Hotels want towels, drinks and small parcels taken to guest rooms when one person staffs the desk. They need a self-driving delivery robot with a locked compartment, an upright advertising touch screen on its front, and a dock where it recharges unaided. Staff load it and enter a room number. It rides the lift, opens for the guest and returns.

It shares corridors with guests, so it must stop when it touches someone. Staff need an emergency stop to ISO 13850, and must be able to push the robot aside with its motors dead. If its supply fails on a ramp, it must stay there. It runs indoors on hard floors. The dock stands against a wall and takes a mains lead with an IEC C13 connector.

| Need | Target or limit |
|---|---|
| Volume | 1,000 a year |
| Factory cost, with tooling spread over three years | 2,500 euro |
| Payload | 10 kg |
| Compartment | at least 12 litres; takes a bottle 300 mm tall, upright |
| Lit picture, upright | at least 240 × 420 mm |
| Robot, compartment shut | within 550 × 550 mm, 950 mm high |
| Mass, empty | at most 50 kg |
| Speed | at least 1 m/s |
| Ramp, loaded | 1:12 |
| Lift sill, driven forward | 10 mm |
| Stop from full speed, loaded, supply cut, dry tile | within 600 mm |
| Running time | 6 h |
| Recharge after that, screen on | within 8 h |
| Closing force on a hand, at the free edge of the compartment's cover | at most 30 N |
| Dock | within 350 mm wide, 350 high, 150 deep |
| Surroundings | 10 to 35 °C, IP20 |

## Design

**What the floor and the guest ask**

1. **Load cases.** I plan for 45 kg empty and 55 kg loaded. A 1:12 ramp then pulls with 55 × 9.81 / 12 = 45 N. The hard cases are the lift sill, a stop without supply, and a guest's hand under the lid.

**Keeping two wheels on an uneven floor**

2. **Two driven wheels in the middle, four castors.** The robot can turn on the spot in a lift. Steered wheels would need two more drives. The castors are 65 mm twin-wheel units, 155 mm ahead of and behind the middle.

3. **Sprung drive wheels.** With rigid wheels, a 10 mm sill under the front castors would lift the axle by 10 × 187 / 310 = 6 mm, and the drive would be lost. Each wheel therefore has its own arm, with 13 mm of travel down and 12 mm up between rubber stops. Nothing links the arms, so a dip under one tyre doesn't unload the other.

4. **Trailing arms.** The pivot lies 172 mm ahead of the axle and 102 mm above the floor, so each newton of forward drive adds 102 / 172 = 0.59 N to the tyres' load. A spring gives 80 N, or 80 × 218 / 172 = 101 N at the axle. With motor and arm, each tyre carries about 137 N. At a friction of 0.4 the pair can push with 0.4 × 275 / (1 − 0.4 × 0.59) = 144 N. Leading arms would give 89 N.

5. **Hub motors.** Two 6.5 inch motors of 7 N m give 2 × 7 / 0.086 = 163 N, against 45 N on the ramp. They need no reducer, belt or separate bearings. At 133 rpm the robot does 1.2 m/s.

6. **Arm and pivot.** The arm is milled aluminium, pinned to a ground 12 mm shaft of 42CrMo4 in two flanged plain bushes. The tyre stands 46 mm outboard of the arm, which twists the bracket with (137 − 30) × 0.046 = 4.9 N m at rest. A 20 mm flange stiffens the 3 mm shelf there.

7. **Sill rollers.** Four 50 mm rollers run 8 mm above the floor. They take the first 2 mm of a 10 mm sill and catch the base when it nods.

**Stopping without power**

8. **Spring-applied brakes.** Each motor has one of 4 N m, together 93 N at the floor. Braking unloads the trailing arms, so the tyres pass 0.4 × 275 / (1 + 0.4 × 0.59) = 89 N on dry tile. That is twice the ramp's pull. A held button lifts the brakes, so that staff can push the robot.

9. **Contact edge as the last guard.** It closes after 3 mm, far less than the stopping distance from full speed. Lidar, depth cameras and four sonars must see people first, and the controller then slows the robot to 0.1 m/s. The edge runs round the front half of the base. If it ended 100 mm ahead of the middle, it wouldn't feel a foot beside a wheel. The hub lenses sit 10 mm above the axles, so that it passes under them. The edge and the two-contact stop button drop two relays in series. The 8 mm bottom plate stands 0.4 mm behind the skirt and backs the edge, but for a mouth at each castor. Beside the wheels it stands up to 6 mm back, and the skirt gives that much first.

**A lidar slot under a tall body**

10. **Two storeys.** Battery, motors and power board lie low in the base. Four 40 mm pillars carry the body, and the 36 mm lidar looks out between the storeys over 240 degrees. A lidar on top would miss feet and bags. The two floor plates are 3 mm aluminium. In steel they would weigh about 5 kg more and use up the mass limit.

11. **Sheet frames.** Two 2 mm steel side frames and a 3 mm ring carry screen, bin and lid. A welded tube frame would need a jig and straightening. Bent sheet needs no tool of its own, and its flanges supply the screw faces.

12. **Screen.** A 21.5 inch module gives 268 × 476 mm. The ABS front panel grows more than the glass: about 0.3 mm at each end for 15 K. A 0.8 mm foam tape joins them and takes this in shear.

**A lid that guests may touch**

13. **Top lid with worm drive and slip clutches.** The screen fills the front, so the compartment opens upward. Lid and arms weigh about 0.6 kg by estimate, so they need at most 0.6 × 9.81 × 0.143 = 0.84 N m. The motor gives 1.5 N m, and its worm holds the lid without supply. Clutches slip at 2 N m in all, so a hand at the front edge, 258 mm from the hinge, meets (2 + 0.84) / 0.258 = 11 N. A gas strut would save the motor, but the guest would have to shut the lid. A solenoid bolt locks one arm.

**Tools that 1,000 a year can pay for**

14. **Moulded skin in panels.** A one-piece hood would need a mould over 550 mm deep, with slides for the screen, and would have to come off for service. Four panels draw outward. Moulding also forms the bosses, ribs and tongues, which thermoforming can't.

15. **One skirt for both ends.** The cost aim decides this: the base's outline is symmetrical front to rear, so a single mould makes 2,000 skirts a year. The wheel guard also serves both sides.

**Energy and docking**

16. **Battery and dock.** The 25.6 V, 27 Ah pack holds 691 Wh. Two brass contacts at the rear meet sprung bars, which float 2 mm in and 3 mm out, so the robot needn't stop to the millimetre. The charger gives 6 A, and only while it senses the robot's resistor.

17. **Cables.** Motor leads have slack for the swing. A trunk passes both floors behind the lidar, and two risers climb the side frames. No cable is fixed to a white shell, so the shells lift away freely.

**Making**
- Steel and aluminium sheet: laser-cut, bent where needed; steel zinc-plated or powder-coated, aluminium anodised. Clinch nuts serve where sheet is too thin to tap.
- Skin, bin, dock, lenses and light bars: injection moulded with draft; ribs are thinner than the walls.
- Wheel arms milled; pillars, posts and lid hubs turned; shafts ground.
- Seals and tapes die-cut; stops cut from rubber tube.
- Bought: motors, castors, rollers, battery, drive, computers, sensors, screen, lid motor, lock, buttons, charger, warning labels.

**Assembly and service**
1. Build rollers, end frames, sensors and wheel guards on the bottom plate.
2. Add drive, power board, castors, arms and motors; battery and motors enter from below.
3. Close with the deck; add collar, body floor, lidar, computers and control board.
4. Add side frames, ring, screen and front panel, then back bracket, bin, lid drive, top cover, and lid with its two warning labels.
5. Fit skirts, shells and bands; the rear panel goes on last.
- Four screws free the rear panel for access to the control board and computers. Four more free the battery tray.

**Check against the brief**
- The model that follows still lacks the changes I ask for below: the rear half of the contact edge, touch sensing on the body, castors further out, a finger guard at the lid's hinge, a yellow field round the stop button, and a reserve battery for the brake release. Each of them holds up its release.
- Payload 10 kg: the bin's flange rests on the steel ring; to be tested.
- Compartment: met, about 14.6 litres; 338 mm clear under the lid's arms, but only about 280 mm where they curve down at the rear wall.
- Picture: met, 268 × 476 mm.
- Size: met, 501 × 488 × 847 mm over the contact edge and the charging contacts. With an edge on the rear skirt too it's about 515 × 488 mm, before the castors move outward.
- Mass: met by estimate, 45 kg.
- Speed: met, 1.2 m/s. Ramp: met, 163 N of motor and 144 N of grip against 45 N.
- Sill: to be tested. I expect 15 mm at a run, but only 5 mm from rest, so the robot must back off and try again.
- Stop: met by calculation, 0.07 + 1.2² / (2 × 89 / 55) = 0.52 m. On damp tile it is about 0.64 m.
- Stop on touch: missed on the body, and round the rear half of the base, where there is no contact edge. The rear skirt must get an edge like the front one, with a recess for it in the dock's face; its lead and its place in the power board's loop have to be worked out. The edge feels only what is 33 to 55 mm above the floor. A knee that meets the body first goes unfelt, so the body needs touch sensing too, which is still to be designed. Ahead of the middle a touch on the edge cuts the drives, but from full speed the robot still needs its stopping distance. Within 0.7 m of anyone, which is more than that distance even on damp tile, the controller therefore holds it to 0.1 m/s, and this makes trips longer. It then stops in 0.06 × 0.1 + 0.1² / (2 × 89 / 55) = 0.009 m, or 0.012 m down the ramp. Whether the 25 mm edge gives that much more once it has closed, and how hard it then presses, is to be tested. A guest who steps out nearer than 0.7 m can still meet a faster robot, so a lower speed past doors and corners must be worked out. The lift sill needs a faster run, so the robot waits there until nobody is that near.
- Hold on a ramp without supply: met by calculation, 89 N against 45 N. Push aside with dead motors: met with the release button held, but missed once the battery's own protection has cut it off.
- Running time: 0.8 × 691 / 91 W = 6.1 h, with hardly any margin; to be tested. If it draws more than 92 W on average, it needs a larger battery.
- Recharge: met by calculation, 21.6 Ah / (6 − 2.15 A) = 5.6 h, with an estimated 58 W for the robot itself.
- Lid: met, 11 N at the front edge. Near the hinge, at the mouth's rear edge, it is 68 N, so a guard must keep fingers out there.
- Dock: met, 279 × 289 × 119 mm. C13 lead: met by a C14 inlet.
- Finding rooms, riding the lift and docking unaided: not shown; the software and the link to the lift have to be worked out.
- 10 to 35 °C, IP20 and ISO 13850: to be tested. For ISO 13850 the dark grey plate must first get a yellow field round the stop button.
- Volume: met by the chosen processes; no mould has to make more than 2,000 parts a year. Cost: not costed, so 2,500 euro isn't shown; parts, labour and tools must be priced. The shared skirt, the sheet frames and the bought hub motors serve it.
- Open: the narrow base tips when pushed sideways at 0.8 m height with about 441 × 0.126 / 0.8 = 69 N. Castors further apart would need a wider base, which takes more of the corridor, and more load on them would cost grip. A guest who leans on it could still bring it down, so the castors must move outward within the 550 mm allowed, contact edge included; how far has to be worked out and tested. Even wheels at the rim of a 500 mm base would hold only 441 × 0.25 / 0.8 = 138 N, so a hard lean stays a risk. Two labels on the lid warn against it; the buyer must be asked whether that is enough or the base may grow past 550 mm.
- Open: if the battery's own protection has cut it off, the brakes can't be released. The release button must get a small 24 V reserve battery that can give both brakes 2 × 0.4 = 0.8 A; it's one more part to check at service. Its place, its charging and a diode on the power board, which keeps it from feeding the rest of the robot, have to be worked out.

design.py (build123d, millimetres) builds the pieces and their assembly, and ends with product, the parts list, where each made piece names the folder of its shop programs. Its other words: bodies: what moves as one, the first standing still; joins: how the copies of a body hold; joints: a tree, each at 0 in the pose drawn; stops: copies that meet at the end of a range; rolls: how it runs on the floor; springs: their two ends; order: each copy with the way it comes from, and how far; show: about six seconds of the product at work; along: threaded on before the wire is fixed; carries: the load of its use; yearly: how many are made in a year; spec: the ratings, loads, sizes and flows of such a product; drives: what moves each axis; tools: tool points with their payload; harnesses: wires and cables with their ends, holds and runs, cut to length. Part 1 of 5:

FILE: design.py
"""Hotel delivery robot with its charging dock. X forward, Y left, Z up; the origin lies on the floor under the middle of the base."""
import functools
import math

from build123d import *


# ---- Skin. A section is (rear, front, half width, fullness behind, fullness ahead); 2 is an ellipse, 6 nearly square.
WALL, THIN_WALL, SEAM, DRAFT, EDGE_DRAFT = 3, 2.5, 0.6, 1.5, 0.6
CORNER_R, SMALL_CORNER_R = 1.25, 1  # inside corners where moulded walls meet; in the trim and beside screw heads
TOP_Z, TOP_TILT = 782, 9  # the seam under the top cover falls toward the rear
BODY_Z = 208  # lower rim of the white shells
BODY_ROWS = [  # height, tilt, section
    (204, 0, (-231, 237, 222, 2.9, 3.1)),
    (300, 0, (-229, 232, 223, 2.8, 3.9)),
    (396, 1, (-220, 221, 218, 2.8, 4.6)),
    (492, 2.5, (-204, 210, 209, 2.8, 5.2)),
    (588, 4.5, (-183, 201, 197, 2.8, 5.7)),
    (685, 6.7, (-158, 194, 182, 2.8, 6.1)),
    (TOP_Z, TOP_TILT, (-132, 188, 166, 2.8, 6.5)),
]
CROWN_H = 42
CROWN_CORNER, CROWN_FLAT = (-119, 190, 159, 2.8, 6.5), (-72, 146, 112, 2.8, 5.5)  # where the shoulder's tangents meet; the flat top
CLEARANCE, DECK_TOP = 30, 172
SKIRT_ROWS = [(CLEARANCE, 231, 218), (100, 238, 224), (DECK_TOP, 240, 226)]  # height, half length, half width
SKIRT_FULL, PLATE_FULL, SKIRT_PAST = 3.1, 2.9, 30  # each half is cut this far past its widest line, which gives it draft
FRONT_SEAM, REAR_SEAM = 150, 115  # half widths of the front and rear panels
BAND_UPPER = [(-94, 200), (-76, 265), (-53, 332), (-26, 394), (7, 455), (49, 516), (99, 571), (145, 613), (178, 642), (215, 685)]
BAND_LOWER = [(-65, 200), (-40, 284), (-16, 347), (14, 406), (51, 462), (103, 523), (148, 565), (180, 589), (215, 611)]
BAND_GROOVE, TAPE = 0.7, 0.1
BAR_ARC, BAR_W = [(91, 534), (128, 571), (160, 599)], 12  # the light bar in the band
GATE_FLAT = 0.5  # off the bar's lower end, as room for the gate's vestige
BAR_LAMP, BAR_ANGLE = (120, 563), 44
SIDE_SCREWS = [(-70, 236), (-22, 368), (50, 489)]  # under the band
SHELL_STUDS, CORNER_STUD = [(-39, 678), (134, 690)], (140, 230)  # ball studs hold the top and the lower front corner of each side shell
STUD_REACH, STUD_BALL, STUD_THREAD = 22, 8.8, 9
TONGUE_T, TONGUE_L, TONGUE_ROOT, TONGUE_FROM, TONGUE_TO, LAP_PLAY = 1.6, 6, 2, 222, -9, 0.2  # the side shells lap over tongues on the front panel
LIP_T, LIP_H = 1.4, 3  # top cover and dock case enter a rebate in their neighbours
RIB_T, RIB_H, RIB_DRAFT, RIB_LEVELS, FORK_LEVELS = 1.4, 8, 0.6, (300, 420, 515, 630), (260, 380, 540, 660)  # inside the side shells
EDGE_RIB_Y, EDGE_RIB_TOP = 113, 680  # along both edges of the rear panel
SKIRT_FINGERS, FINGER_L, FINGER_W = [(1, 158), (-1, 146), (1, 43)], 7, 4  # side and height; they reach under the other half of the skirt
TRIM_T, TRIM_W, TRIM_LIP = 2, 11, 5
SKIRT_TOP = DECK_TOP - 0.8  # it stays under the radius inside the trim
BELT_INSET, BELT_APEX, BELT_FRONT, LIDAR_VIEW = 12, 179, 116, 240
BELT_SCREWS = [(95, 60), (95, -60), (-150, 80), (-150, -80)]
COLLAR_SPRUE, SPRUE_ROOM = (-45, 0), 12  # a hole in the deck takes the stub of the collar's sprue
LENS_D, LENS_Z, LENS_FACE, LENS_H, LENS_PITCH, LENS_EYE, LENS_DIP = 78, 96, 225, 9, 54, 26, 0.6  # the bumper passes under the lenses
LENS_LEG_ANGLE = 55  # the legs stand aside from the lamp's plug
WELL_D, WELL_L, WELL_TAPER, BOSS_D, PILOT_D = 10, 72, 3, 7, 2.8  # screw wells for M4 and bosses for 3.5 mm tapping screws
CLEAR, PITCH = {3: 3.4, 4: 4.5, 5: 5.5, 6: 6.6, 10: 10.5}, {3: 0.5, 4: 0.7, 5: 0.8, 6: 1, 8: 1, 10: 1}
NUT_HOLE, NUT_BODY, NUT_SHANK = {3: 4.2, 4: 5.4, 5: 6.4}, {3: (6.3, 1.5), 4: (7.9, 2), 5: (8.7, 2)}, 0.9  # self-clinching nuts

# ---- Display: 21.5 inch panel, upright
WINDOW_W, WINDOW_H, WINDOW_R = 268, 476, 24
DISPLAY_X, DISPLAY_Z, DISPLAY_LEAN, WINDOW_FLARE = 191, 551, 5, 10
LCD_W, LCD_H, LCD_T = 292.2, 495.6, 10.6  # the standard outline of a 21.5 inch module
GLASS_W, GLASS_H, GLASS_R, GLASS_T = 292, 496, 10, 3  # its border, with the touch sensor's tracks, lies behind the front panel
GLASS_TAPE_T, GLASS_TAPE_W, GLASS_TAPE_BACK = 0.8, 4, 0.5  # the foam tape on that border, and how far it stands back from the window
LCD_MOUNTS, RIM_HOLE_DEPTH, LCD_BRACKET_W, LCD_SEAT = (-140, 140), 5, 24, 21  # M3 holes in the module's rim; from the glass's face to the frames
LCD_SCREWS = [(s * 126, v) for s in (1, -1) for v in LCD_MOUNTS]
LCD_BOX, LCD_BOX_V = (150, 80, 14), -185  # cover of the panel's driver
EYE_Z, EYE_D = 268, 16
REAR_EYE_Z = 234  # the docking camera

# ---- Open twin-wheel apparatus castor, as sold
TWIN_WHEEL_CASTOR_D = 65  # wheel diameter
TWIN_WHEEL_CASTOR_W = 42  # width over both wheels
TWIN_WHEEL_CASTOR_WW = 12  # width of one wheel
TWIN_WHEEL_CASTOR_H = 78  # height from the floor to the face that seats on the product
TWIN_WHEEL_CASTOR_OFF = 17  # axle's distance from the swivel axis
TWIN_WHEEL_CASTOR_SEAT = 4  # thickness of the hexagon collar
TWIN_WHEEL_CASTOR_RACE = 5  # height of the ball race under the collar
TWIN_WHEEL_CASTOR_RACE_D = 28  # diameter of the ball race
TWIN_WHEEL_CASTOR_STEM = 10  # stem diameter
TWIN_WHEEL_CASTOR_STEML = 15  # stem length above the collar
TWIN_WHEEL_CASTOR_PITCH = 1.5  # thread pitch
TWIN_WHEEL_CASTOR_PIN = 10  # diameter of the swivel pin
TWIN_WHEEL_CASTOR_PINL = 34  # the pin's reach below the seat
TWIN_WHEEL_CASTOR_AXLE = 8  # diameter of the axle

# ---- Loudspeaker, as sold
SPEAKER_FRAME_W = 66  # frame's width, both ways
SPEAKER_FRAME_DEEP = 33  # depth behind the flange
SPEAKER_FRAME_CUT = 61  # cut-out
SPEAKER_FRAME_PITCH = 53  # between the screw holes, both ways
SPEAKER_FRAME_HOLE = 3.6  # screw hole
SPEAKER_FRAME_TRAY = 19  # basket depth
SPEAKER_FRAME_MAG = 45  # magnet diameter
SPEAKER_FRAME_MAG_T = 8  # magnet thickness
SPEAKER_FRAME_MAG_ID = 22  # magnet's hole
SPEAKER_FRAME_PLATE = 3  # thickness of each steel plate at the magnet

# ---- Emergency stop, as sold
EMERGENCY_STOP_D = 22  # threaded body in the hole
EMERGENCY_STOP_COLLAR = 29.5  # collar diameter
EMERGENCY_STOP_COLLAR_H = 11  # collar height
EMERGENCY_STOP_HEAD = 30  # mushroom head diameter
EMERGENCY_STOP_HEAD_H = 19  # head height
EMERGENCY_STOP_RISE = 39  # head's top above the panel, without a key
EMERGENCY_STOP_TRAVEL = 5  # travel to the latch
EMERGENCY_STOP_KEY_D = 0  # lock barrel in the head, 0 for twist release
EMERGENCY_STOP_PANEL = 2  # panel thickness that it is drawn for
EMERGENCY_STOP_MAX_PANEL = 5  # thickest panel
EMERGENCY_STOP_NUT = 29  # fixing ring diameter
EMERGENCY_STOP_NUT_H = 6  # fixing ring height
EMERGENCY_STOP_DEEP = 47  # depth behind the panel's front, without solder tabs
EMERGENCY_STOP_BLOCK_W = 10  # width of one contact block
EMERGENCY_STOP_BLOCK_L = 38  # length of the contact blocks
EMERGENCY_STOP_BLOCKS = 2  # contact blocks side by side
EMERGENCY_STOP_SCREW = 5.5  # head of a terminal screw, turned from behind (0: solder tabs)
EMERGENCY_STOP_TERM_W = 0  # solder tab's width (0: screw terminals)
EMERGENCY_STOP_TERM_T = 0  # solder tab's thickness
EMERGENCY_STOP_TERM_L = 0  # solder tab's length

# ---- Power and release buttons, as sold
PANEL_PUSH_BUTTON_BARREL = 16  # barrel thread, major diameter
PANEL_PUSH_BUTTON_HEAD = 18  # head diameter
PANEL_PUSH_BUTTON_HEAD_H = 2  # head height
PANEL_PUSH_BUTTON_BUTTON = 12  # button diameter
PANEL_PUSH_BUTTON_RAISE = 0.3  # how far the button stands above the head
PANEL_PUSH_BUTTON_TRAVEL = 2.5  # button travel
PANEL_PUSH_BUTTON_THREAD_L = 15  # threaded length behind the panel's front
PANEL_PUSH_BUTTON_DEPTH = 26  # depth behind the panel's front, without the tabs
PANEL_PUSH_BUTTON_TABS = [[-4.0, 0], [0, 0], [4.0, 0]]  # tabs' places, x and y
PANEL_PUSH_BUTTON_TAB_L = 7  # tab length
PANEL_PUSH_BUTTON_NUT = 18  # nut across flats
PANEL_PUSH_BUTTON_PANEL = 2  # panel thickness for which the nut is drawn
PANEL_PUSH_BUTTON_RING = []  # diameter of the light ring, on lit sizes

# ---- IEC 60320 C14 inlet, as sold
IEC_INLET_W = 31  # overall width
IEC_INLET_H = 36  # overall height
IEC_INLET_CORE = 31  # width of the flange without its screw lugs
IEC_INLET_T = 3  # flange thickness
IEC_INLET_CUT_W = 27.5  # cut-out width
IEC_INLET_CUT_H = 32  # cut-out height
IEC_INLET_CUT_R = 2  # largest corner radius of the cut-out
IEC_INLET_SCREWS = []  # screws from the middle, along x; none if it snaps in
IEC_INLET_SCREW = 3.4  # screw hole, countersunk for M3
IEC_INLET_CLIPS = [-1, 1]  # sides with a snap, -1 and 1; none if it is screwed
IEC_INLET_PANEL = 3  # panel thickness (snap-in: exact, screwed: the most)
IEC_INLET_INLET_Y = 5  # middle of the inlet above the middle of the cut-out
IEC_INLET_FUSE_Y = [-10.2]  # middle of the fuse drawer; none without a fuse
IEC_INLET_BEHIND = 24  # depth of the body behind the panel's outside
IEC_INLET_TAB = 6.3  # tab width, 0.8 thick
IEC_INLET_TAB_L = 8  # tab length

# ---- Fan, as sold
FAN_S = 60  # side of the square frame
FAN_T = 15  # depth of the frame
FAN_P = 50  # pitch of the four screw holes
FAN_HOLE = 4.3  # screw hole
FAN_FL = 7.5  # thickness of each of the two flanges
FAN_BORE = 57  # air duct's inner diameter
FAN_HUB = 29  # rotor hub's diameter
FAN_BLADES = 7  # blades
FAN_ARMS = 3  # struts that hold the motor
FAN_ARM = 2.4  # depth of the struts
FAN_WIRE = 1.2  # lead's outer diameter

# ---- Slotted spring pin ISO 8752, as sold
SPRING_PIN_D = 4  # nominal diameter: that of the drilled hole
SPRING_PIN_L = 24  # length
SPRING_PIN_WALL = 0.8  # wall thickness
SPRING_PIN_CHAMFER = 0.75  # length of the tapered ends
SPRING_PIN_SLOT = 0.48  # slot width, fitted

# ---- Chassis
PAN_T, PLATE_T, SHEET_T = 8, 3, 2
PAN_TOP, FLOOR_TOP = 45, 215
DECK_Z, FLOOR_Z, PAN_Z = DECK_TOP - PLATE_T, FLOOR_TOP - PLATE_T, PAN_TOP - PAN_T
TYRE_D, TYRE_W, TRACK, RIM_D = 172, 45, 350, 132
AXLE_X, AXLE_Z, AXLE_D, AXLE_FLATS, AXLE_BORE = 15, TYRE_D / 2, 17, 14, 10  # the wheels stand near the centre of mass, which the display draws forward
BEARING_D, BEARING_W, BEARING_AT = 35, 10, 14  # 6003
SWING_X, SWING_Z = 187, 102  # each wheel trails behind this pivot, so that its drive torque presses it on the floor
SWING_L = SWING_X - AXLE_X
CARRIER_NOSE, CARRIER_TAIL, CARRIER_W, CARRIER_T, CARRIER_Y, PINCH = SWING_L + 14, -64, 34, 24, 129, 0.5
CARRIER_Z = AXLE_Z - AXLE_FLATS / 2 + PINCH
CARRIER_STEP, CARRIER_H = (SWING_Z - CARRIER_Z + i * CARRIER_T / 2 for i in (-1, 1))
CLAMP_L, CLAMP_T, CLAMP_PITCH = 56, 8, (38, 16)  # its four screws take 3 N m
POST_D, POST_X, POST_L, POST_HOLE, POST_SHIFT = 12, 45, DECK_Z - PAN_TOP, 17, -1  # the carrier swings clear of both posts
POSTS = [(AXLE_X + i * POST_X, s * CARRIER_Y) for s in (1, -1) for i in (1, -1)]
SPRING_POSTS, SPRING_X = POSTS[1::2], POST_SHIFT - POST_X
BUSH_D, BUSH_BORE, BUSH_L, BUSH_FLANGE, BUSH_FLANGE_T = 14, 12, 5, 20, 1
SWING_PLAY, SWING_FORK = 0.05, CARRIER_W + 2 * BUSH_FLANGE_T + 0.8
SWING_SHAFT_L, NUT_RELIEF = 60, (24, 8)  # each carrier arches over a castor's nut
SWING_BRACKET_L, SWING_CHEEK, SWING_PITCH = 30, 14, (14, 12)
CARRIER_PIN_PITCH = 22  # two pins fix each carrier to its own shaft
STOP_D, STOP_L, DROOP_STOP_L, STOP_BORE, SEAT_D, SEAT_DEPTH = 22, 41, 28, POST_D - 1, 31, 2
SEAT_Z = CARRIER_Z + CARRIER_H - SEAT_DEPTH
SPRING_D, SPRING_WIRE, SPRING_COILS, SPRING_FREE, SPRING_L = 30, 2.3, 10, 117, DECK_Z - SEAT_Z  # 80 N each: the tyres carry 275 N, the castors the rest
TAP_DEPTH, DRILL_DEPTH, LEAD_IN = 15.5, 17.5, 0.6  # M6 in carriers, posts and pillars
CARRIER_R, SLOT_W, SLOT_H = 4, AXLE_D + 0.1, AXLE_FLATS - PINCH
CASTOR_X, CASTOR_Y, CASTOR_ROOM = 155, 111, 55
CASTORS = [(i * CASTOR_X, s * CASTOR_Y) for i in (1, -1) for s in (1, -1)]
CASTOR_H = TWIN_WHEEL_CASTOR_H
PAN_HALF, PAN_GAP, PAN_MOUTH, PAN_MOUTH_ANGLE, BATTERY_ROOM = 210, 0.4, 76, 25, 100  # the bottom plate backs the skirt all round, but for a mouth at each castor
ROLLER_D, ROLLER_W, ROLLER_HUB, ROLLER_AXLE_D, ROLLER_AXLE_L, ROLLER_PITCH = 50, 18, (16, 22), 8, 52, 38
ROLLER_X, ROLLER_Z = (138, 192), PAN_Z - ROLLER_AXLE_D / 2  # 8 above the floor, before and behind the castors: they halve a sill and catch a nod
PROP_D, PROP_WALL, PROPS = 10, 2, [(192, 40), (192, -40)]  # between each end of the bottom plate and the shelf over it
END_TOE, END_RISER, END_FACE, END_LIP, END_HALF, END_WEB_HALF, END_GAP = 67, 93, 208, 178, 146, 112, 78
WING_FLANGE_HALF, WING_FLANGE_H, WING_FLANGE_R = 140, 20, 6  # it stiffens the shelf at each swing bracket against the tyre, which stands further out
WING_RELIEF, WING_RELIEF_R = 9, 2
END_FEET = [(76, s * y) for s in (1, -1) for y in (88, 130)]
END_TOPS = [(188, 80), (188, -80)]
SHELF_TIE, WING_TIE, FACE_TIE, GUARD_TIE, FLOOR_TIES = (108, 98), (165, 135), (38, 145), (56, 98), [(30, 0), (160, 16)]
NETWORK_TIE, CAMERA_TIE = (-50, 26), (-125, -102)
SKIRT_SCREWS = [(s * 66, z) for s in (1, -1) for z in (98, 148)]
PORT_W, PORT_H, PORT_Z, PORT_DEPTH, PORT_PITCH = 90, 32, 120, 28, 72  # depth camera in front, contact block behind
SONAR_Y, SONAR_Z, SONAR_D, SONAR_L = 92, 120, 18, 23
BUMPER_Z, BUMPER_H, BUMPER_T = 44, 22, 25  # it stands 15 ahead of the trim, and 7 ahead of the corners of the body
BUMPER_END, BUMPER_PLUG, BUMPER_SOCKET = 1, (226, -30, 49.5), (10, 8)  # it ends just ahead of the skirts' seam
BATTERY, BATTERY_X = (186, 150, 110), -7  # eight prismatic cells 20 x 100 x 140 and their board
STRAP_W, STRAP_FOOT, STRAP_TIE, BRAKE_TIE_Y, PAD_T, PAD_SQUEEZE = 70, 100, (24, 26), 50, 8, 2.5
TRAY_TOP, TRAY_LIP, BATTERY_PLAY = PAN_Z, 16, 0.5
STRAP_SCREWS = [(BATTERY_X, 91), (BATTERY_X, -91)]
TRAY_SCREWS = [(x + i * 22, y) for x, y in STRAP_SCREWS for i in (1, -1)]
STRAP_TOP = TRAY_TOP + BATTERY[2] + PAD_T - PAD_SQUEEZE + SHEET_T
SHELF_TOP = CASTOR_H + PLATE_T
DRIVE, DRIVE_X, DRIVE_PITCH, DRIVE_EAR = (90, 150, 30), 134, (36, 164), 7
POWER_BOARD, POWER_X, POWER_PITCH, BOARD_T, BOARD_R, BOARD_LIFT = (92, 200), -151, (70, 188), 1.6, 3, 8
GUARD_Y, GUARD_HALF, GUARD_SCREW = 203, 110, (112, 189)
GUARD_FOOT = [(95, 199), (103, 191), (103, 181), (121, 181), (121, 194), (GUARD_HALF, 199)]  # it lets the tyre pass downward
LAMP_BOARD, LAMP_PITCH, BAR_LAMP_LIFT = (64, 26), 55, 30
PILLAR_D = 16
PILLARS = [(x, s * 124) for x in (78, -105) for s in (1, -1)]
LIDAR_X, LIDAR_D, LIDAR_H, LIDAR_PITCH = 180, 66, 36, 56
DRAWER_BACK, DRAWER_W, DRAWER_PLAY, DRAWER_STANDOFF, DRAWER_Z, DRAWER_PITCH = 144, 70, 0.5, 20, 154, 40  # the lidar's drawer
DRAWER_FRONT = END_FACE + DRAWER_STANDOFF + PLATE_T
GROMMETS, GROMMET_LIP = {"large": (30, 24, 36, PLATE_T), "small": (20, 15, 25, PLATE_T), "stud": (12, 8, 16, SHEET_T)}, 2  # hole, bore, flange, panel
TRUNK_HOLE, USB_HOLE, LIDAR_HOLE = (-160, 0), (90, 0), (131, 0)

# ---- Upper frame
FRAME_Y, FRAME_FLANGE, FRAME_SCREW_Y, SHELL_STANDOFF = 140, 22, 154, 60
FRAME_FEET, FRAME_HEADS, STUD_TAB_Y, STUD_TAB_W = (-90, 30, 140), (-52, 100), 176, 30
FRAME_WINDOWS = [[(-28, 258), (142, 258), (142, 510), (50, 420)], [(-52, 400), (25, 525), (115, 621), (115, 698), (-12, 678)]]
FRAME_TIES, RISER_ANGLE, LAMP_TIE = [(-88, 320), (-71, 458), (-56, 570)], 83, (48, 525)
RING_SECTION, RING_FRONT, TAPPING_CLEAR = (-156, 185, 170, 2.8, 5), 150, 3.9
COMPUTER, COMPUTER_X, COMPUTER_Y, COMPUTER_PITCH = (100, 84, 30), 50, 76, (80, 96)
CONTROL_BOARD, CONTROL_X, CONTROL_PITCH, BOARD_SUPPORT = (76, 170), -100, (66, 160), (-108, 7)
CHIN_X, CHIN_SCREWS, EYE_PITCH = 214, [(s * COMPUTER_Y, 284) for s in (1, -1)], 28  # a driver reaches the screws between each computer's aerials
BACK_X, BACK_Z, SPEAKER_Y, SPEAKER_FLANGE = -203, 276, 72, 0.8
CHIN_FEET, BACK_FEET = [(198, 45), (198, -45)], [(-187, 36), (-187, -36)]
SERVICE_X, SERVICE_Z, SERVICE_WINDOW, BUTTON_Y = -142, 658, (104, 42), 36
REAR_SCREWS = [(x, s * y, z) for x, y, z in ((BACK_X, 60, 232), (SERVICE_X, 70, SERVICE_Z - 8)) for s in (1, -1)]

# ---- Top, in the plane of its seam: u forward, v left, w up
LID_U, LID_L, LID_W, LID_R, LID_GAP, HINGE_GAP = 47, 230, 266, 45, 1, 4.5
PANE_U, PANE_L, PANE_W, PANE_R, PANE_T = 26, 140, 196, 20, 2
LABEL, LABEL_V = (90, 36, 0.3), 76  # warnings against leaning, on both sides of the lid's window
MOUTH_U, MOUTH_L, MOUTH_W, MOUTH_R = 43, 194, 226, 30
LEDGE_W, GASKET_T, GASKET_W, GASKET_SQUEEZE, THROAT_H = 32, 5, 6, 1.6, 90
FLANGE_W = LEDGE_W - WALL - THROAT_H  # top of the bin's flange
RING_W = FLANGE_W - WALL  # top of the frame's ring
COVER_SCREWS, BIN_SCREWS = ([(u, s * 126) for s in (1, -1) for u in row] for row in ((-5, 105), (50,)))
BIN_FLOOR = 450  # 15 litres, a forearm deep
BIN_SEAL_T, BIN_SEAL_W, BIN_SEAL_GAP = 3, 5.5, 2
HINGE_U, HINGE_W, LID_OPEN = -96, 6, 95
HUB_D, HUB_FROM, ARM_V, PIN_D, PIN_L, SET_SCREWS = 22, 18, 56, 6, 30, (5, 31)
SPIGOT_D, SPIGOT_PITCH, LINING_T, CLUTCH_NUT_T, HUB_FLOAT = 10, 0.75, 1, 2, 0.8  # slip clutches, set by their nuts to 2 N m in all
DISC_D, DISC_BORE, DISC_T, DISC_FREE, DISC_FITTED = 20, 10.2, 0.8, 1.35, 1.15  # DIN 2093 B, 400 N
NECK_R, NECK_W, SPOKE_W, SPOKE_BACK, SPOKE_ANGLE, ARM_TOP = 53, 13, 18, 11, -80, 30  # the goose-neck arms
ARM_SLOT_W, ARM_SLOT_LEAN = 16, 3  # their slots in the throat, at the foot
LID_SCREWS = [(u, s * 70) for s in (1, -1) for u in (-15, 85)]
INSERT_D, INSERT_L, INSERT_BOSS, LID_NOTCH = 5, 6, 9, (14, 40)  # the lid's M4 inserts, and the finger notch in its front edge
KNOB_D, KNOB_T, KNOB_STEM, KNOB_REACH = 14, 3, 3, 10  # the hand release on the bolt's tail
CHEEK_V, CHEEK_REAR, CHEEK_FRONT, CHEEK_TOP, SWITCH_R, SWITCH_LEAD, BOLT_R, BOLT_STROKE = 68, -121, -62, 26.5, 26, 5, 24, 5
PIVOT_BUSH_D, PIVOT_FLANGE, BOLT_D, LOCK_NOSE_D, NOSE_L, SWITCH_L, LOCK_L, MOTOR_CAN_L = 8, 1, 6, 10, 11, 19, 22, 31
SECTOR_R, SECTOR_PAST = 25.5, 8  # the bolt's track on the right arm
HUB_L, HUB_BODY, HUB_BORE, BORE_LEAD = CHEEK_V - PIVOT_FLANGE - HUB_FLOAT - HUB_FROM, ARM_V - LINING_T - HUB_FROM, PIN_D + 0.02, 0.4
HINGE_FEET = [(u, s * 30) for s in (1, -1) for u in (-113, -79)]
GEARBOX, GEARBOX_END, GEARBOX_HOLES = (46, 32, 25), 14.5, [(x, y) for x in (8, -25) for y in (9, -9)]
SERVICE_FEET, RING_HOLES = [(-134, 45), (-134, -45)], [(-88, 108), (-88, -108)]

# ---- Dock
DOCK_W, DOCK_H, DOCK_R, DOCK_Z, DOCK_EDGE = 276, 285, 45, 4, 10
DOCK_BACK, DOCK_SPLIT, DOCK_FACE, TRIP = -346, -274, -254, 450
TARGET_W, TARGET_H, TARGET_Z = 250, 196, 136
REFLECTOR, REFLECTOR_Z, REFLECTOR_PITCH = (25, 50, 0.5), 202, 60
CONTACT_L, DOCK_BAR_L, CONTACT_W, CONTACT_T, CONTACT_STEP, CONTACT_PITCH, DOCK_BAR_PITCH = 50, 120, 10, 8, 16, 30, 90
DOCK_BAR_IN, DOCK_BAR_OUT, SLEEVE_D, SLEEVE_L = 2, 3, 6, 25  # the bars float this far each way from where the robot holds them
BAR_SPRING_D, BAR_SPRING_WIRE, BAR_SPRING_COILS, BAR_SPRING_FREE, BAR_SPRING_L = 8, 0.6, 7, 20, 12  # 3 N each
DOCK_SCREWS = [(s * 110, z) for s in (1, -1) for z in (90, 245)]
CHARGER, CHARGER_Z, CHARGER_PITCH, CHARGER_LIFT = (160, 90, 42), 185, (130, 104), 12
STAND_SCREWS, STAND_H = [(60, 40), (-60, 40)], 70
INLET_Z, DOCK_LAMP_Z, DOCK_LAMP_D = 45, 260, 8

X, Y, Z = Vector(1, 0, 0), Vector(0, 1, 0), Vector(0, 0, 1)
UP, DOWN = (Align.CENTER, Align.CENTER, Align.MIN), (Align.CENTER, Align.CENTER, Align.MAX)
SIDES = (1, -1)


def tan(degrees):
    return math.tan(math.radians(degrees))


def polar(radius, degrees, about=(0, 0)):
    return about[0] + radius * math.cos(math.radians(degrees)), about[1] + radius * math.sin(math.radians(degrees))


def level(z, tilt=0):
    """A plane at height z that rises toward the front."""
    return Plane((0, 0, z), X.rotate(Axis.Y, -tilt), Z.rotate(Axis.Y, -tilt))


def across(x):
    """The upright plane at x, drawn in (y, z)."""
    return Plane.YZ.offset(x)


def along(y):
    """The upright plane at y, drawn in (x, z); it faces -y."""
    return Plane.XZ.offset(-y)


def at(x, y, z, way=Z):
    return Plane((x, y, z), z_dir=way).location


def grid(pitch, about=(0, 0)):
    return [(about[0] + i * pitch[0] / 2, about[1] + k * pitch[1] / 2) for i in SIDES for k in SIDES]


def both_ends(points):
    return [(i * x, i * y) for i in SIDES for x, y in points]


def swing(face, stop):
    """The angle by which a carrier rises until its face at this height meets the rear edge of a stop."""
    reach, rise = SWING_L + POST_X + STOP_D / 2, stop - SWING_Z
    return round(math.degrees(math.atan2(rise, reach) - math.asin((face - SWING_Z) / math.hypot(reach, rise))), 2)


DROOP, BUMP = -swing(CARRIER_Z + CARRIER_STEP, PAN_TOP + DROOP_STOP_L), swing(SEAT_Z, DECK_Z - STOP_L)  # 13 mm down and 12 up at the axle
TOP = level(TOP_Z, TOP_TILT)
DISPLAY = Plane((DISPLAY_X, 0, DISPLAY_Z), Y, X.rotate(Axis.Y, -DISPLAY_LEAN))
HINGE = (HINGE_U, HINGE_W)
BOLT = polar(BOLT_R, SPOKE_ANGLE, HINGE)
# The back edge of the left arm covers one switch just before the lid is shut, and uncovers the other just before it is open
SWITCHES = [polar(SWITCH_R, SPOKE_ANGLE - math.degrees(math.asin(SPOKE_BACK / SWITCH_R)) + turn, HINGE) for turn in (SWITCH_LEAD, LID_OPEN - SWITCH_LEAD)]
DOCK_BAR_GUIDES = [(i * DOCK_BAR_PITCH / 2, PORT_Z - s * CONTACT_STEP / 2) for s in SIDES for i in SIDES]
GEARBOX_SCREWS = [(HINGE_U + y, HINGE_W + x) for x, y in GEARBOX_HOLES]
GUARD_SCREWS = [(i * GUARD_SCREW[0], s * GUARD_SCREW[1]) for s in SIDES for i in SIDES]
ROLLER_SCREWS = [(i * x, s * ROLLER_PITCH / 2) for i in SIDES for x in ROLLER_X for s in SIDES]
LENS_LEGS = [polar(i * LENS_PITCH / 2, LENS_LEG_ANGLE) for i in SIDES]
RIM_HOLES = [at(s * LCD_W / 2, v, -GLASS_T - LCD_T / 2, X * s) for s in SIDES for v in LCD_MOUNTS]
LIDAR_SCREWS = grid((LIDAR_PITCH, LIDAR_PITCH), (LIDAR_X, 0))
DRAWER_SCREWS = [(s * DRAWER_PITCH / 2, DRAWER_Z) for s in SIDES]
CARRIER_PINS = [s * CARRIER_PIN_PITCH / 2 for s in SIDES]
SWING_PINS = [(SWING_X, s * CARRIER_Y + y) for s in SIDES for y in CARRIER_PINS]
SWING_SCREWS = [p for s in SIDES for p in grid(SWING_PITCH, (SWING_X, s * CARRIER_Y))]
FRAME_SCREWS, RING_SCREWS = ([(x, s * FRAME_SCREW_Y) for s in SIDES for x in row] for row in (FRAME_FEET, FRAME_HEADS))
COMPUTER_SCREWS = [p for s in SIDES for p in grid(COMPUTER_PITCH, (COMPUTER_X, s * COMPUTER_Y))]
SPEAKER_SCREWS = [p for s in SIDES for p in grid((SPEAKER_FRAME_PITCH, SPEAKER_FRAME_PITCH), (s * SPEAKER_Y, BACK_Z))]
FAN_SCREWS = grid((FAN_P, FAN_P), (0, BACK_Z))
LAMP_HOLES = [(i * LAMP_PITCH / 2, 0) for i in SIDES]
BAR_LAMP_SCREWS = [polar(x, BAR_ANGLE, BAR_LAMP) for x, _ in LAMP_HOLES]

# Sockets of the bought units, in each unit's own coordinates: plug, mouth, way out, way of the pin row
PLUGS = {"XT60": (16, 8.7, 2), "MR60": (19.5, 8.5, 2), "JST PA 2": (6.5, 6.3, 5), "JST PH 3": (8.3, 5, 4.5), "JST PH 4": (10.3, 5, 4.5), "JST PH 6": (14.3, 5, 4.5),
         "JST XH 2": (7.8, 6.2, 5), "JST XH 4": (12.8, 6.2, 5), "USB-A": (13, 5.5, 12), "USB-C": (9, 3.4, 6.5), "RJ45": (14, 13.5, 2), "HDMI": (15, 5.5, 9)}
DRIVE_SOCKETS = {"power": ("XT60", (-22, 22, DRIVE[2]), Z, Y), "can": ("JST PH 3", (-22, -22, DRIVE[2]), Z, Y),
                 **{f"phases {s}": ("MR60", (-14, s * 58, DRIVE[2]), Z, Y) for s in SIDES}, **{f"encoder {s}": ("JST PH 6", (14, s * 58, DRIVE[2]), Z, Y) for s in SIDES}}
COMPUTER_SOCKETS = {"bus": ("JST XH 4", (-COMPUTER[0] / 2, 0, 14), -X, Y), "lan": ("RJ45", (-COMPUTER[0] / 2, 26, 16), -X, Y), "audio": ("JST PH 4", (-COMPUTER[0] / 2, -24, 20), -X, Y),
                    "usb 1": ("USB-A", (COMPUTER[0] / 2, -30, 16), X, Y), "usb 2": ("USB-A", (COMPUTER[0] / 2, -11, 16), X, Y), "hdmi": ("HDMI", (COMPUTER[0] / 2, 12, 16), X, Y),
                    "serial": ("JST PH 4", (COMPUTER[0] / 2, 32, 20), X, Y), "usb 3": ("USB-A", (-COMPUTER[0] / 2, -26, 9), -X, Y)}
LCD_SOCKETS = {name: (kind, (x, LCD_BOX_V - LCD_BOX[1] / 2, -GLASS_T - LCD_T - LCD_BOX[2] / 2), -Y, X) for name, kind, x in (("hdmi", "HDMI", 60), ("touch", "USB-C", 30), ("power", "JST XH 2", 0))}
CAMERA_SOCKETS = {"usb": ("USB-C", (0, 0, 0), -Z, X)}
SONAR_SOCKETS = {"bus": ("JST PH 4", (0, 0, -12), -Z, X)}
BUMPER_SOCKETS = {"loop": ("JST PA 2", BUMPER_PLUG, -X, Y)}
LIDAR_SOCKETS = {"serial": ("JST PH 4", (-LIDAR_D / 2, 0, 10), -X, Y)}


# ---------------------------------------------------------------- features that many pieces share
def holes(plane, points, diameter, reach=6):
    """Drills the piece in hand at these points of a plane, as far as reach to both sides."""
    with Locations(*[plane.location * Pos(*p) for p in points]):
        Cylinder(diameter / 2, 2 * reach, mode=Mode.SUBTRACT)


def tie_slots(plane, points, turn=0):
    """Two slots that leave a bridge for a cable tie; the bundle runs along the plane's x, or is turned from it."""
    with BuildSketch(plane) as slots:
        with Locations(*[Pos(*p) * Rot(0, 0, turn) for p in points]):
            with GridLocations(0, 10, 1, 2):
                SlotOverall(8, 3.5)
    extrude(slots.sketch, amount=4, both=True, mode=Mode.SUBTRACT)


def block(plane, centre, length, width, radius, height, flare=0):
    """A block with round corners that stands on a plane and widens by the angle flare on its way."""
    grow = abs(height) * tan(flare)
    with BuildPart() as solid:
        for lift, more in ((0, 0), (height, grow)):
            with BuildSketch(plane.offset(lift)):
                with Locations(centre):
                    RectangleRounded(length + 2 * more, width + 2 * more, radius + more)
            if not flare:
                extrude(amount=height)
                return solid.part
        loft(ruled=True)
    return solid.part


def cones(seats, diameter, height, flare, lift=0):
    """Round bosses or wells that widen from each seat along its z."""
    with BuildPart() as solid:
        with Locations(*[seat * Pos(0, 0, lift) for seat in seats]):
            Cone(diameter / 2, diameter / 2 + height * tan(flare), height, align=UP)
    return solid.part


def round_floor(room, radius=CORNER_R):
    """A room whose walls run into its floor with a radius."""
    with BuildPart() as solid:
        add(room)
        fillet(solid.faces().sort_by(Axis.Z)[0].edges(), radius)
    return solid.part


def add_rooted(wall):
    """Joins a wall to the piece in hand, with a radius at its root."""
    add(wall)
    fillet(edges(Select.NEW), CORNER_R)


def screw_wells(seats, within):
    """Sinks a well for a screw head from the skin down to each seat."""
    add_rooted(cones(seats, WELL_D + 2 * THIN_WALL - 0.4, WELL_L, WELL_TAPER) & within)
    well = round_floor(cones([Location()], WELL_D, WELL_L, WELL_TAPER, WALL), SMALL_CORNER_R)
    add([seat * well for seat in seats], mode=Mode.SUBTRACT)
    with Locations(*seats):
        Cylinder(CLEAR[4] / 2 + 0.25, 3 * WALL, mode=Mode.SUBTRACT)


def strip(plane, points, thickness, start, end):
    """Bent sheet: its centre line in a plane, from start to end along the plane's normal. The inside radius is one thickness."""
    line = [Vector(p) for p in points]
    normals = [Z.cross((b - a).normalized()) for a, b in zip(line, line[1:])]
    mitres = [(a + b) / (1 + a.dot(b)) * thickness / 2 for a, b in zip([normals[0], *normals], [*normals, normals[-1]])]
    right, left = ([p + m * side for p, m in zip(line, mitres)] for side in (-1, 1))
    with BuildPart() as sheet:
        with BuildSketch(plane.offset(start)) as section:
            Polygon(*right, *reversed(left), align=None)
            for k in range(1, len(line) - 1):
                inner, outer = (left, right) if normals[k - 1].cross(normals[k]).Z > 0 else (right, left)
                fillet(section.vertices().sort_by_distance(inner[k])[0], thickness)
                fillet(section.vertices().sort_by_distance(outer[k])[0], 2 * thickness)
        extrude(amount=end - start, dir=plane.z_dir)
    return sheet.part


def turned(*profile):
    """A piece revolved about z from (radius, height) points."""
    with BuildPart() as solid:
        with BuildSketch(Plane.XZ):
            Polygon(*profile, align=None)
        revolve(axis=Axis.Z)
    return solid.part


def tube(outside, bore, length):
    with BuildPart() as solid:
        Cylinder(outside / 2, length, align=UP)
        Cylinder(bore / 2, length, align=UP, mode=Mode.SUBTRACT)
    return solid.part


def other_hand(piece):
    with BuildPart() as mirrored:
        mirror(piece, about=Plane.XZ)
    return mirrored.part


# ---------------------------------------------------------------- the skin
def outline(rear, front, half, full_rear, full_front, inset=0, start=180):
    """One section of the skin, or the line that runs inset inside it; the spline closes at the bearing start."""
    middle, length, points, count = (rear + front) / 2, (front - rear) / 2, [], 40
    for k in range(count):
        c, s = polar(1, start + 360 * k / count)
        full = full_front if c > 0 else full_rear
        reach = (abs(c) ** full + abs(s) ** full) ** (-1 / full)
        normal = Vector(math.copysign(abs(c) ** (full - 1), c) / length, math.copysign(abs(s) ** (full - 1), s) / half).normalized()
        points.append(Vector(middle + length * reach * c, half * reach * s) - normal * inset)
    return Face(Wire([Edge.make_spline(points, periodic=True, parameters=list(range(count + 1)))]))


@functools.cache
def body(inset=0):
    with BuildPart() as skin:
        loft([level(z, tilt) * outline(*section, inset, -90) for z, tilt, section in BODY_ROWS])
    return skin.part


@functools.cache
def crown(inset=0):
    """The rounded shoulder and flat top, on the plane of the seam."""
    sections = []
    for k in range(9):
        t = k / 8
        shares = ((1 - t) ** 2, 2 * t * (1 - t), t * t)
        section = [sum(w * v for w, v in zip(shares, values)) for values in zip(BODY_ROWS[-1][2], CROWN_CORNER, CROWN_FLAT)]
        sections.append(Plane.XY.offset(shares[1] * (CROWN_H - inset - 2) + shares[2] * (CROWN_H - inset)) * outline(*section, inset * (1 - shares[2])))
    with BuildPart() as skin:
        loft(sections)
    return skin.part


def skirt_outline(row, inset=0):
    return outline(-row[1] - 2 * SKIRT_PAST, row[1], row[2], SKIRT_FULL, SKIRT_FULL, inset)


def skirt_row(z):
    """The skirt's sizes at a height near its lower edge."""
    share = (z - CLEARANCE) / (SKIRT_ROWS[1][0] - CLEARANCE)
    return [low + share * (high - low) for low, high in zip(*SKIRT_ROWS[:2])]


@functools.cache
def base(inset=0):
    """The skin of the base; what lies ahead of its middle counts."""
    with BuildPart() as skin:
        loft([level(row[0]) * skirt_outline(row, inset) for row in SKIRT_ROWS])
    return skin.part


def plate_outline(row, inset):
    return outline(-row[1], row[1], row[2], PLATE_FULL, PLATE_FULL, inset, 0)


def side_zone(shift):
    """All that lies to the left of the seams of the front and rear panels."""
    with BuildPart() as zone:
        with BuildSketch():
            Polygon((-400, REAR_SEAM + shift), (0, REAR_SEAM + shift), (60, FRONT_SEAM + shift), (400, FRONT_SEAM + shift), (400, 400), (-400, 400), align=None)
        extrude(amount=1000)
    return zone.part


def rim_plug(inset, top, bottom, taper):
    """Fills the top of the body to within inset of the skin at the seam, and narrows downward by the angle taper."""
    with BuildPart() as plug:
        loft([level(w) * outline(*BODY_ROWS[-1][2], inset - w * tan(taper)) for w in (bottom, top)], ruled=True)
    return plug.part


@functools.cache
def body_wall():
    with BuildPart() as wall:
        add(body())
        split(bisect_by=level(BODY_Z))
        split(bisect_by=TOP.offset(-SEAM), keep=Keep.BOTTOM)
        add(body(WALL), mode=Mode.SUBTRACT)
        add(TOP * rim_plug(WALL - LIP_T - LAP_PLAY, 0, -LIP_H - SEAM, 4), mode=Mode.SUBTRACT)  # rebate for the top cover's lip
    return wall.part


def meets(skin, start, way):
    """Where a line from inside leaves a skin."""
    return max((point for point, _ in skin.solid().find_intersection_points(Axis(start, way))), key=way.dot)


def tongues():
    """Both edges of the front panel step inward and go on under the side shells."""
    edge, strips = FRONT_SEAM - SEAM / 2, []
    for s in SIDES:
        with BuildPart() as tongue:
            for width, past in ((TONGUE_ROOT + TONGUE_L, 0), (TONGUE_ROOT, TONGUE_ROOT)):  # the root runs on past both ends
                with Locations((200, s * (edge - TONGUE_ROOT + width / 2), TONGUE_FROM - past)):
                    Box(280, width, TOP_Z, align=UP)
                split(bisect_by=TOP.offset(TONGUE_TO + past), keep=Keep.BOTTOM)
            add(body(WALL - 1), mode=Mode.INTERSECT)
            add(body(WALL + LAP_PLAY + TONGUE_T), mode=Mode.SUBTRACT)
            with BuildPart(mode=Mode.PRIVATE) as lap:
                with Locations((200, s * (edge + TONGUE_L), BODY_Z)):
                    Box(300, 2 * TONGUE_L, TOP_Z, align=UP)
                add(body(WALL + LAP_PLAY), mode=Mode.SUBTRACT)
            add(lap.part, mode=Mode.SUBTRACT)
        strips.append(tongue.part)
    return strips


def edge_rib(y):
    """An upright rib inside the rear panel."""
    count = 8
    with BuildPart() as rib:
        for k in range(count + 1):
            root = meets(body(WALL - 1), (0, y, TONGUE_FROM + (EDGE_RIB_TOP - TONGUE_FROM) * k / count), -X)
            with BuildSketch(level(root.Z)):
                Polygon(*[(root.X + depth, y - i * half) for i in SIDES for depth, half in [(0, RIB_T / 2 + RIB_H * tan(1)), (RIB_H + 1, RIB_T / 2)][::i]], align=None)
        loft()
    return rib.part


def shell_fork(z):
    """A notched gusset at the front edge of the left shell, which takes the front panel's tongue from behind."""
    tip = meets(body(WALL + TONGUE_T + 3 * LAP_PLAY), (0, FRONT_SEAM + TONGUE_L, z), X).X
    gusset = block(along(FRONT_SEAM + 1), (tip, z), 12, RIB_T, 0.5, -45, RIB_DRAFT)
    return (gusset & body(WALL - 1)) - block(along(FRONT_SEAM + TONGUE_L + 0.5), (tip + 6, z), 12, 6, 1, TONGUE_L, 10)


def shell_rib(z):
    """A level rib along the inside of the left shell."""
    inside, count = body(WALL - 1), 12
    rear, front = (meets(inside, (0, seam + 25, z), way).X for seam, way in ((REAR_SEAM, -X), (FRONT_SEAM, X)))
    with BuildPart() as rib:
        for k in range(count + 1):
            root = meets(inside, ((rear + front) / 2 - polar((front - rear) / 2, 15 + 150 * k / count)[0], 0, z), Y)
            with BuildSketch(across(root.X)):
                Polygon(*[(root.Y - depth, z + i * half) for i in SIDES for depth, half in [(0, RIB_T / 2 + RIB_H * tan(1)), (RIB_H + 1, RIB_T / 2)][::i]], align=None)
        loft()
    return rib.part


def band_zone(play, start):
    """The band's outline as seen from the side, from start outward."""
    upper, lower = [(x - play, z + play) for x, z in BAND_UPPER], [(x + play, z - play) for x, z in BAND_LOWER]
    with BuildPart() as zone:
        with BuildSketch(along(start)):
            with BuildLine():
                Spline(*upper)
                Spline(*lower)
                Line(upper[0], lower[0])
                Line(upper[-1], lower[-1])
            make_face()
        extrude(amount=120, dir=Y)
    return zone.part


def bar_zone(width, short=0):
    with BuildPart() as zone:
        with BuildSketch(along(FRONT_SEAM)):
            SlotArc(Edge.make_three_point_arc(*BAR_ARC).trim(short, 1 - short), width)
        extrude(amount=90, dir=Y)
    return zone.part


@functools.cache
def band_groove():
    return band_zone(0.4, WINDOW_W / 2 - 4) - body(BAND_GROOVE)


SIDE_SEATS = [at(x, FRAME_Y + SHELL_STANDOFF, z, Y) for x, z in SIDE_SCREWS]
STUD_SEATS = [at(x, y + STUD_REACH, z, Y) for y, studs in ((FRAME_Y, SHELL_STUDS), (STUD_TAB_Y, [CORNER_STUD])) for x, z in studs]
REAR_SEATS = [at(*p, -X) for p in REAR_SCREWS]
SKIRT_SEATS = [at(END_FACE, y, z, X) for y, z in SKIRT_SCREWS]
CHIN_SEATS = [at(CHIN_X, y, z, X) for y, z in CHIN_SCREWS]
LID_SEATS = [at(u, v, ARM_TOP) for u, v in LID_SCREWS]


# ---------------------------------------------------------------- mouldings of the body
@functools.cache
def make_left_shell():
    with BuildPart() as shell:
        add(body_wall() & side_zone(SEAM / 2))
        add(band_groove(), mode=Mode.SUBTRACT)
        screw_wells(SIDE_SEATS, body(WALL - 1))
        add(cones(STUD_SEATS, BOSS_D, 30, 0.6) & body(WALL - 1))
        add(cones(STUD_SEATS, PILOT_D, 20, -0.5) & body(WALL + 0.2), mode=Mode.SUBTRACT)
        add(bar_zone(BAR_W - 5, 0.04), mode=Mode.SUBTRACT)
        add([shell_rib(z) for z in RIB_LEVELS] + [shell_fork(z) for z in FORK_LEVELS])
    return shell.part


def make_right_shell():
    return other_hand(make_left_shell())

def display_window(more, start):
    return block(DISPLAY.offset(start), (0, 0), WINDOW_W + 2 * more, WINDOW_H + 2 * more, WINDOW_R + more, 30, WINDOW_FLARE)


def make_front_panel():
    with BuildPart() as panel:
        add(body_wall())
        with Locations((200, 0, 0)):
            Box(200, 2 * FRONT_SEAM - SEAM, 1000, align=UP, mode=Mode.INTERSECT)
        add_rooted(display_window(WALL, GLASS_TAPE_T) & body(WALL - 1))  # the return that is taped to the glass's border
        add(display_window(0, -1), mode=Mode.SUBTRACT)
        add([band_groove(), other_hand(band_groove())], mode=Mode.SUBTRACT)
        add(cones(CHIN_SEATS, BOSS_D, 30, 0.6) & body(WALL - 1))
        add(cones(CHIN_SEATS, PILOT_D, 14, -0.5), mode=Mode.SUBTRACT)
        add(tongues())
        add(cones([at(CHIN_X + 10, 0, EYE_Z, X)], EYE_D, 20, 10), mode=Mode.SUBTRACT)
    return panel.part


def make_display_tape():  # double-sided foam, on which the front panel grows and shrinks against the glass
    with BuildPart() as tape:
        with BuildSketch():
            for more, mode in ((GLASS_TAPE_BACK + GLASS_TAPE_W, Mode.ADD), (GLASS_TAPE_BACK, Mode.SUBTRACT)):
                RectangleRounded(WINDOW_W + 2 * more, WINDOW_H + 2 * more, WINDOW_R + more, mode=mode)
        extrude(amount=GLASS_TAPE_T)
    return tape.part


def service_window(more, start):
    return block(across(start), (0, SERVICE_Z), SERVICE_WINDOW[0] + 2 * more, SERVICE_WINDOW[1] + 2 * more, 12 + more, -45, 5)


def make_rear_panel():
    """The service cover. Nothing laps over it: four screws free it, and open the way to control board, computers and the lid's hand release."""
    with BuildPart() as panel:
        add(body_wall())
        with Locations((-150, 0, 0)):
            Box(250, 2 * REAR_SEAM - SEAM, 1000, align=UP, mode=Mode.INTERSECT)
        add_rooted(service_window(THIN_WALL, SERVICE_X - 0.5) & body(WALL - 1))
        add(service_window(0, SERVICE_X), mode=Mode.SUBTRACT)
        screw_wells(REAR_SEATS, body(WALL - 1))
        add([edge_rib(s * EDGE_RIB_Y) for s in SIDES])
        add(cones([at(BACK_X - 10, 0, REAR_EYE_Z, -X)], EYE_D, 25, 10), mode=Mode.SUBTRACT)
        with BuildSketch(across(BACK_X)):  # louvres before the fan and the loudspeakers
            with Locations((0, BACK_Z)):
                with GridLocations(SPEAKER_Y, 9, 3, 6):
                    SlotOverall(54, 4.5)
        extrude(amount=-40, mode=Mode.SUBTRACT)
    return panel.part


@functools.cache
def make_left_band():
    with BuildPart() as band:
        add(band_zone(0, WINDOW_W / 2 + 1) & body(BAND_GROOVE - TAPE - THIN_WALL))
        split(bisect_by=level(BODY_Z))
        add(body(BAND_GROOVE - TAPE), mode=Mode.SUBTRACT)
        add(bar_zone(BAR_W + 0.4), mode=Mode.SUBTRACT)
    return band.part


def make_right_band():
    return other_hand(make_left_band())


@functools.cache
def make_left_light_bar():
    with BuildPart() as bar:
        add(bar_zone(BAR_W) & body(BAND_GROOVE - TAPE - THIN_WALL))
        add(body(BAND_GROOVE - TAPE), mode=Mode.SUBTRACT)
        split(bisect_by=level(BAR_ARC[0][1] - BAR_W / 2 + GATE_FLAT))
    return bar.part


def make_right_light_bar():
    return other_hand(make_left_light_bar())


def lid_recess(more, floor):
    gap = LID_GAP + more
    return block(level(floor), (LID_U - (HINGE_GAP - LID_GAP) / 2, 0), LID_L + HINGE_GAP - LID_GAP + 2 * gap, LID_W + 2 * gap, LID_R + gap, 20, DRAFT)


def throat(more, top, bottom):
    """The way down to the bin, which narrows from the mouth in the ledge."""
    more += (top - LEDGE_W) * tan(DRAFT)
    return block(level(top), (MOUTH_U, 0), MOUTH_L + 2 * more, MOUTH_W + 2 * more, MOUTH_R + more, bottom - top, -DRAFT)


def arm_slots():
    """The lid's arms pass through the rear of the throat."""
    with BuildPart() as slots:
        with BuildSketch(across(MOUTH_U - MOUTH_L / 2)):
            with Locations(*[(s * (ARM_V + PLATE_T / 2), FLANGE_W) for s in SIDES]):
                Trapezoid(ARM_SLOT_W, THROAT_H - 1, 90 - ARM_SLOT_LEAN, align=(Align.CENTER, Align.MIN))
        extrude(amount=8, both=True)
    return slots.part


def make_top_cover():
    with BuildPart() as cover:
        add(crown())
        split(bisect_by=level(SEAM / 2))
        with BuildPart(mode=Mode.SUBTRACT) as room:
            add(crown(WALL))
            add(lid_recess(THIN_WALL, LEDGE_W - WALL), mode=Mode.SUBTRACT)
            fillet(room.edges(Select.NEW), CORNER_R)
        add(round_floor(lid_recess(0, LEDGE_W)), mode=Mode.SUBTRACT)
        add(rim_plug(WALL - LIP_T, 1, -LIP_H, 4) - rim_plug(WALL - 0.1, 1, -LIP_H, -EDGE_DRAFT))
        add_rooted(throat(THIN_WALL, LEDGE_W - 1, FLANGE_W + BIN_SEAL_GAP))
        add(throat(0, LEDGE_W + 1, FLANGE_W), mode=Mode.SUBTRACT)
        add(arm_slots(), mode=Mode.SUBTRACT)
        holes(level(LEDGE_W - 2), COVER_SCREWS, CLEAR[6] + 0.4, 2.5)
    return cover.part


def pane_recess(more, floor):
    return block(level(floor), (PANE_U, 0), PANE_L + 2 * more, PANE_W + 2 * more, PANE_R + more, 8, DRAFT)


def make_lid():
    pane_floor, rib_foot, rib = CROWN_H - PANE_T, LEDGE_W + GASKET_T - GASKET_SQUEEZE, GASKET_W / 2 + 1
    with BuildPart() as lid:
        add(crown() & block(level(LEDGE_W), (LID_U, 0), LID_L, LID_W, LID_R, 20, -EDGE_DRAFT))
        seal = [block(level(rib_foot - low), (MOUTH_U, 0), MOUTH_L + 2 * r, MOUTH_W + 2 * r, MOUTH_R + r, 10 + 2 * low, flare) for r, low, flare in ((rib + 0.8, 0, 1), (rib - 0.8, 1, -1))]
        add(crown(THIN_WALL) - (seal[0] - seal[1]) - pane_recess(THIN_WALL, pane_floor - THIN_WALL), mode=Mode.SUBTRACT)
        add(pane_recess(0.3, pane_floor), mode=Mode.SUBTRACT)
        add(cones(LID_SEATS, INSERT_BOSS, pane_floor - ARM_TOP - 1, 1))  # the arms are screwed on from below, with the lid open
        holes(level(ARM_TOP), LID_SCREWS, INSERT_D, INSERT_L + 1.5)
        add(block(level(LEDGE_W), (LID_U + LID_L / 2, 0), *LID_NOTCH, 6, 12, DRAFT), mode=Mode.SUBTRACT)
        add(block(level(LEDGE_W), (PANE_U, 0), PANE_L - 30, 110, 12, 12, DRAFT), mode=Mode.SUBTRACT)  # window into the bin
    return lid.part


def make_lid_pane():
    return block(Plane.XY, (0, 0), PANE_L, PANE_W, PANE_R, PANE_T)


def make_lid_gasket():  # soft open-cell foam, which cushions the lid and keeps dust out of the bin
    with BuildPart() as gasket:
        with BuildSketch():
            RectangleRounded(MOUTH_L + 2 + 2 * GASKET_W, MOUTH_W + 2 + 2 * GASKET_W, MOUTH_R + 1 + GASKET_W)
            RectangleRounded(MOUTH_L + 2, MOUTH_W + 2, MOUTH_R + 1, mode=Mode.SUBTRACT)
        extrude(amount=GASKET_T)
    return gasket.part


def make_bin_seal():  # closed-cell foam between the foot of the throat and the bin's flange
    less = round(THROAT_H * tan(DRAFT))
    with BuildPart() as seal:
        with BuildSketch():
            for more, mode in ((BIN_SEAL_W - less, Mode.ADD), (-less, Mode.SUBTRACT)):
                RectangleRounded(MOUTH_L + 2 * more, MOUTH_W + 2 * more, MOUTH_R + more, mode=mode)
        extrude(amount=BIN_SEAL_T)
    return seal.part


def bin_room(more):
    """The upright room of the bin, which goes on from the foot of the throat."""
    foot = TOP.from_local_coords((MOUTH_U, 0, FLANGE_W))
    with BuildPart() as room:
        with BuildSketch(level(foot.Z + 40)):
            with Locations((foot.X, 0)):
                RectangleRounded(MOUTH_L - 5 + 2 * more, MOUTH_W - 3 + 2 * more, MOUTH_R - 1 + more)
        extrude(amount=foot.Z + 40 - BIN_FLOOR + more, dir=-Z, taper=1)
        fillet(room.faces().sort_by(Axis.Z)[0].edges(), 12 + more)
    return room.part


def make_bin():
    with BuildPart() as tub:
        add(bin_room(WALL))
        split(bisect_by=TOP.offset(FLANGE_W - 1), keep=Keep.BOTTOM)
        with BuildSketch(TOP.offset(RING_W)):
            with Locations((MOUTH_U, 0)):
                RectangleRounded(MOUTH_L + 12, MOUTH_W + 42, MOUTH_R)
        extrude(amount=WALL / TOP.z_dir.Z, dir=Z)
        fillet(tub.edges(Select.NEW), CORNER_R)
        add(bin_room(0), mode=Mode.SUBTRACT)
        with Locations(*[TOP.from_local_coords((u, v, RING_W + WALL / 2)) for u, v in BIN_SCREWS]):
            Cylinder(2.6, 10, mode=Mode.SUBTRACT)
        with Locations(*[TOP.from_local_coords((u - 7, v, RING_W + WALL / 2)) for u, v in COVER_SCREWS]):  # notches that pass the cover's leaning posts
            Box(PILLAR_D + 18, PILLAR_D + 2, 14, mode=Mode.SUBTRACT)
    return tub.part


# ---------------------------------------------------------------- mouldings of the base
def skirt_finger(side, z):
    """A rib on the skirt's side that goes on past the seam."""
    face = meets(base(WALL + 2 * LAP_PLAY), (SEAM, 0, z), Y * side).Y
    rib = block(across(-FINGER_L), (face, z), 2 * FINGER_W, RIB_T, 0.5, 100, RIB_DRAFT)
    return (rib & base(WALL - 1)) - block(across(SEAM / 2), (face + side * FINGER_W, z), 2 * FINGER_W, 6, 1, -2 * FINGER_L, 4)


def make_skirt():
    """Front and rear are the same moulding."""
    with BuildPart() as skirt:
        add(base())
        split(bisect_by=across(SEAM / 2))
        split(bisect_by=level(CLEARANCE + TAPE, EDGE_DRAFT))
        split(bisect_by=level(SKIRT_TOP, -EDGE_DRAFT), keep=Keep.BOTTOM)
        add(base(WALL), mode=Mode.SUBTRACT)
        screw_wells(SKIRT_SEATS, base(WALL - 1))
        add([skirt_finger(side, z) for side, z in SKIRT_FINGERS])
        add(block(across(END_FACE + 20), (0, PORT_Z), PORT_W + 1.5, PORT_H + 1.5, 6, 20, DRAFT), mode=Mode.SUBTRACT)
        add(cones([at(END_FACE + 15, s * SONAR_Y, SONAR_Z, X) for s in SIDES], SONAR_D + 1.5, 20, DRAFT), mode=Mode.SUBTRACT)
        add(block(across(END_FACE + 15), BUMPER_PLUG[1:], *[size + 0.6 for size in BUMPER_SOCKET], 1, 20, DRAFT), mode=Mode.SUBTRACT)  # for the bumper's socket
        holes(Plane.XZ, [(0, LENS_Z)], LENS_D + 1, 250)
    return skirt.part


def trim_body(*rows):
    """Each row is a height over the deck and an inset from the skirt."""
    with BuildPart() as solid:
        loft([level(DECK_TOP + height) * skirt_outline(SKIRT_ROWS[-1], inset) for height, inset in rows], ruled=True)
    return solid.part
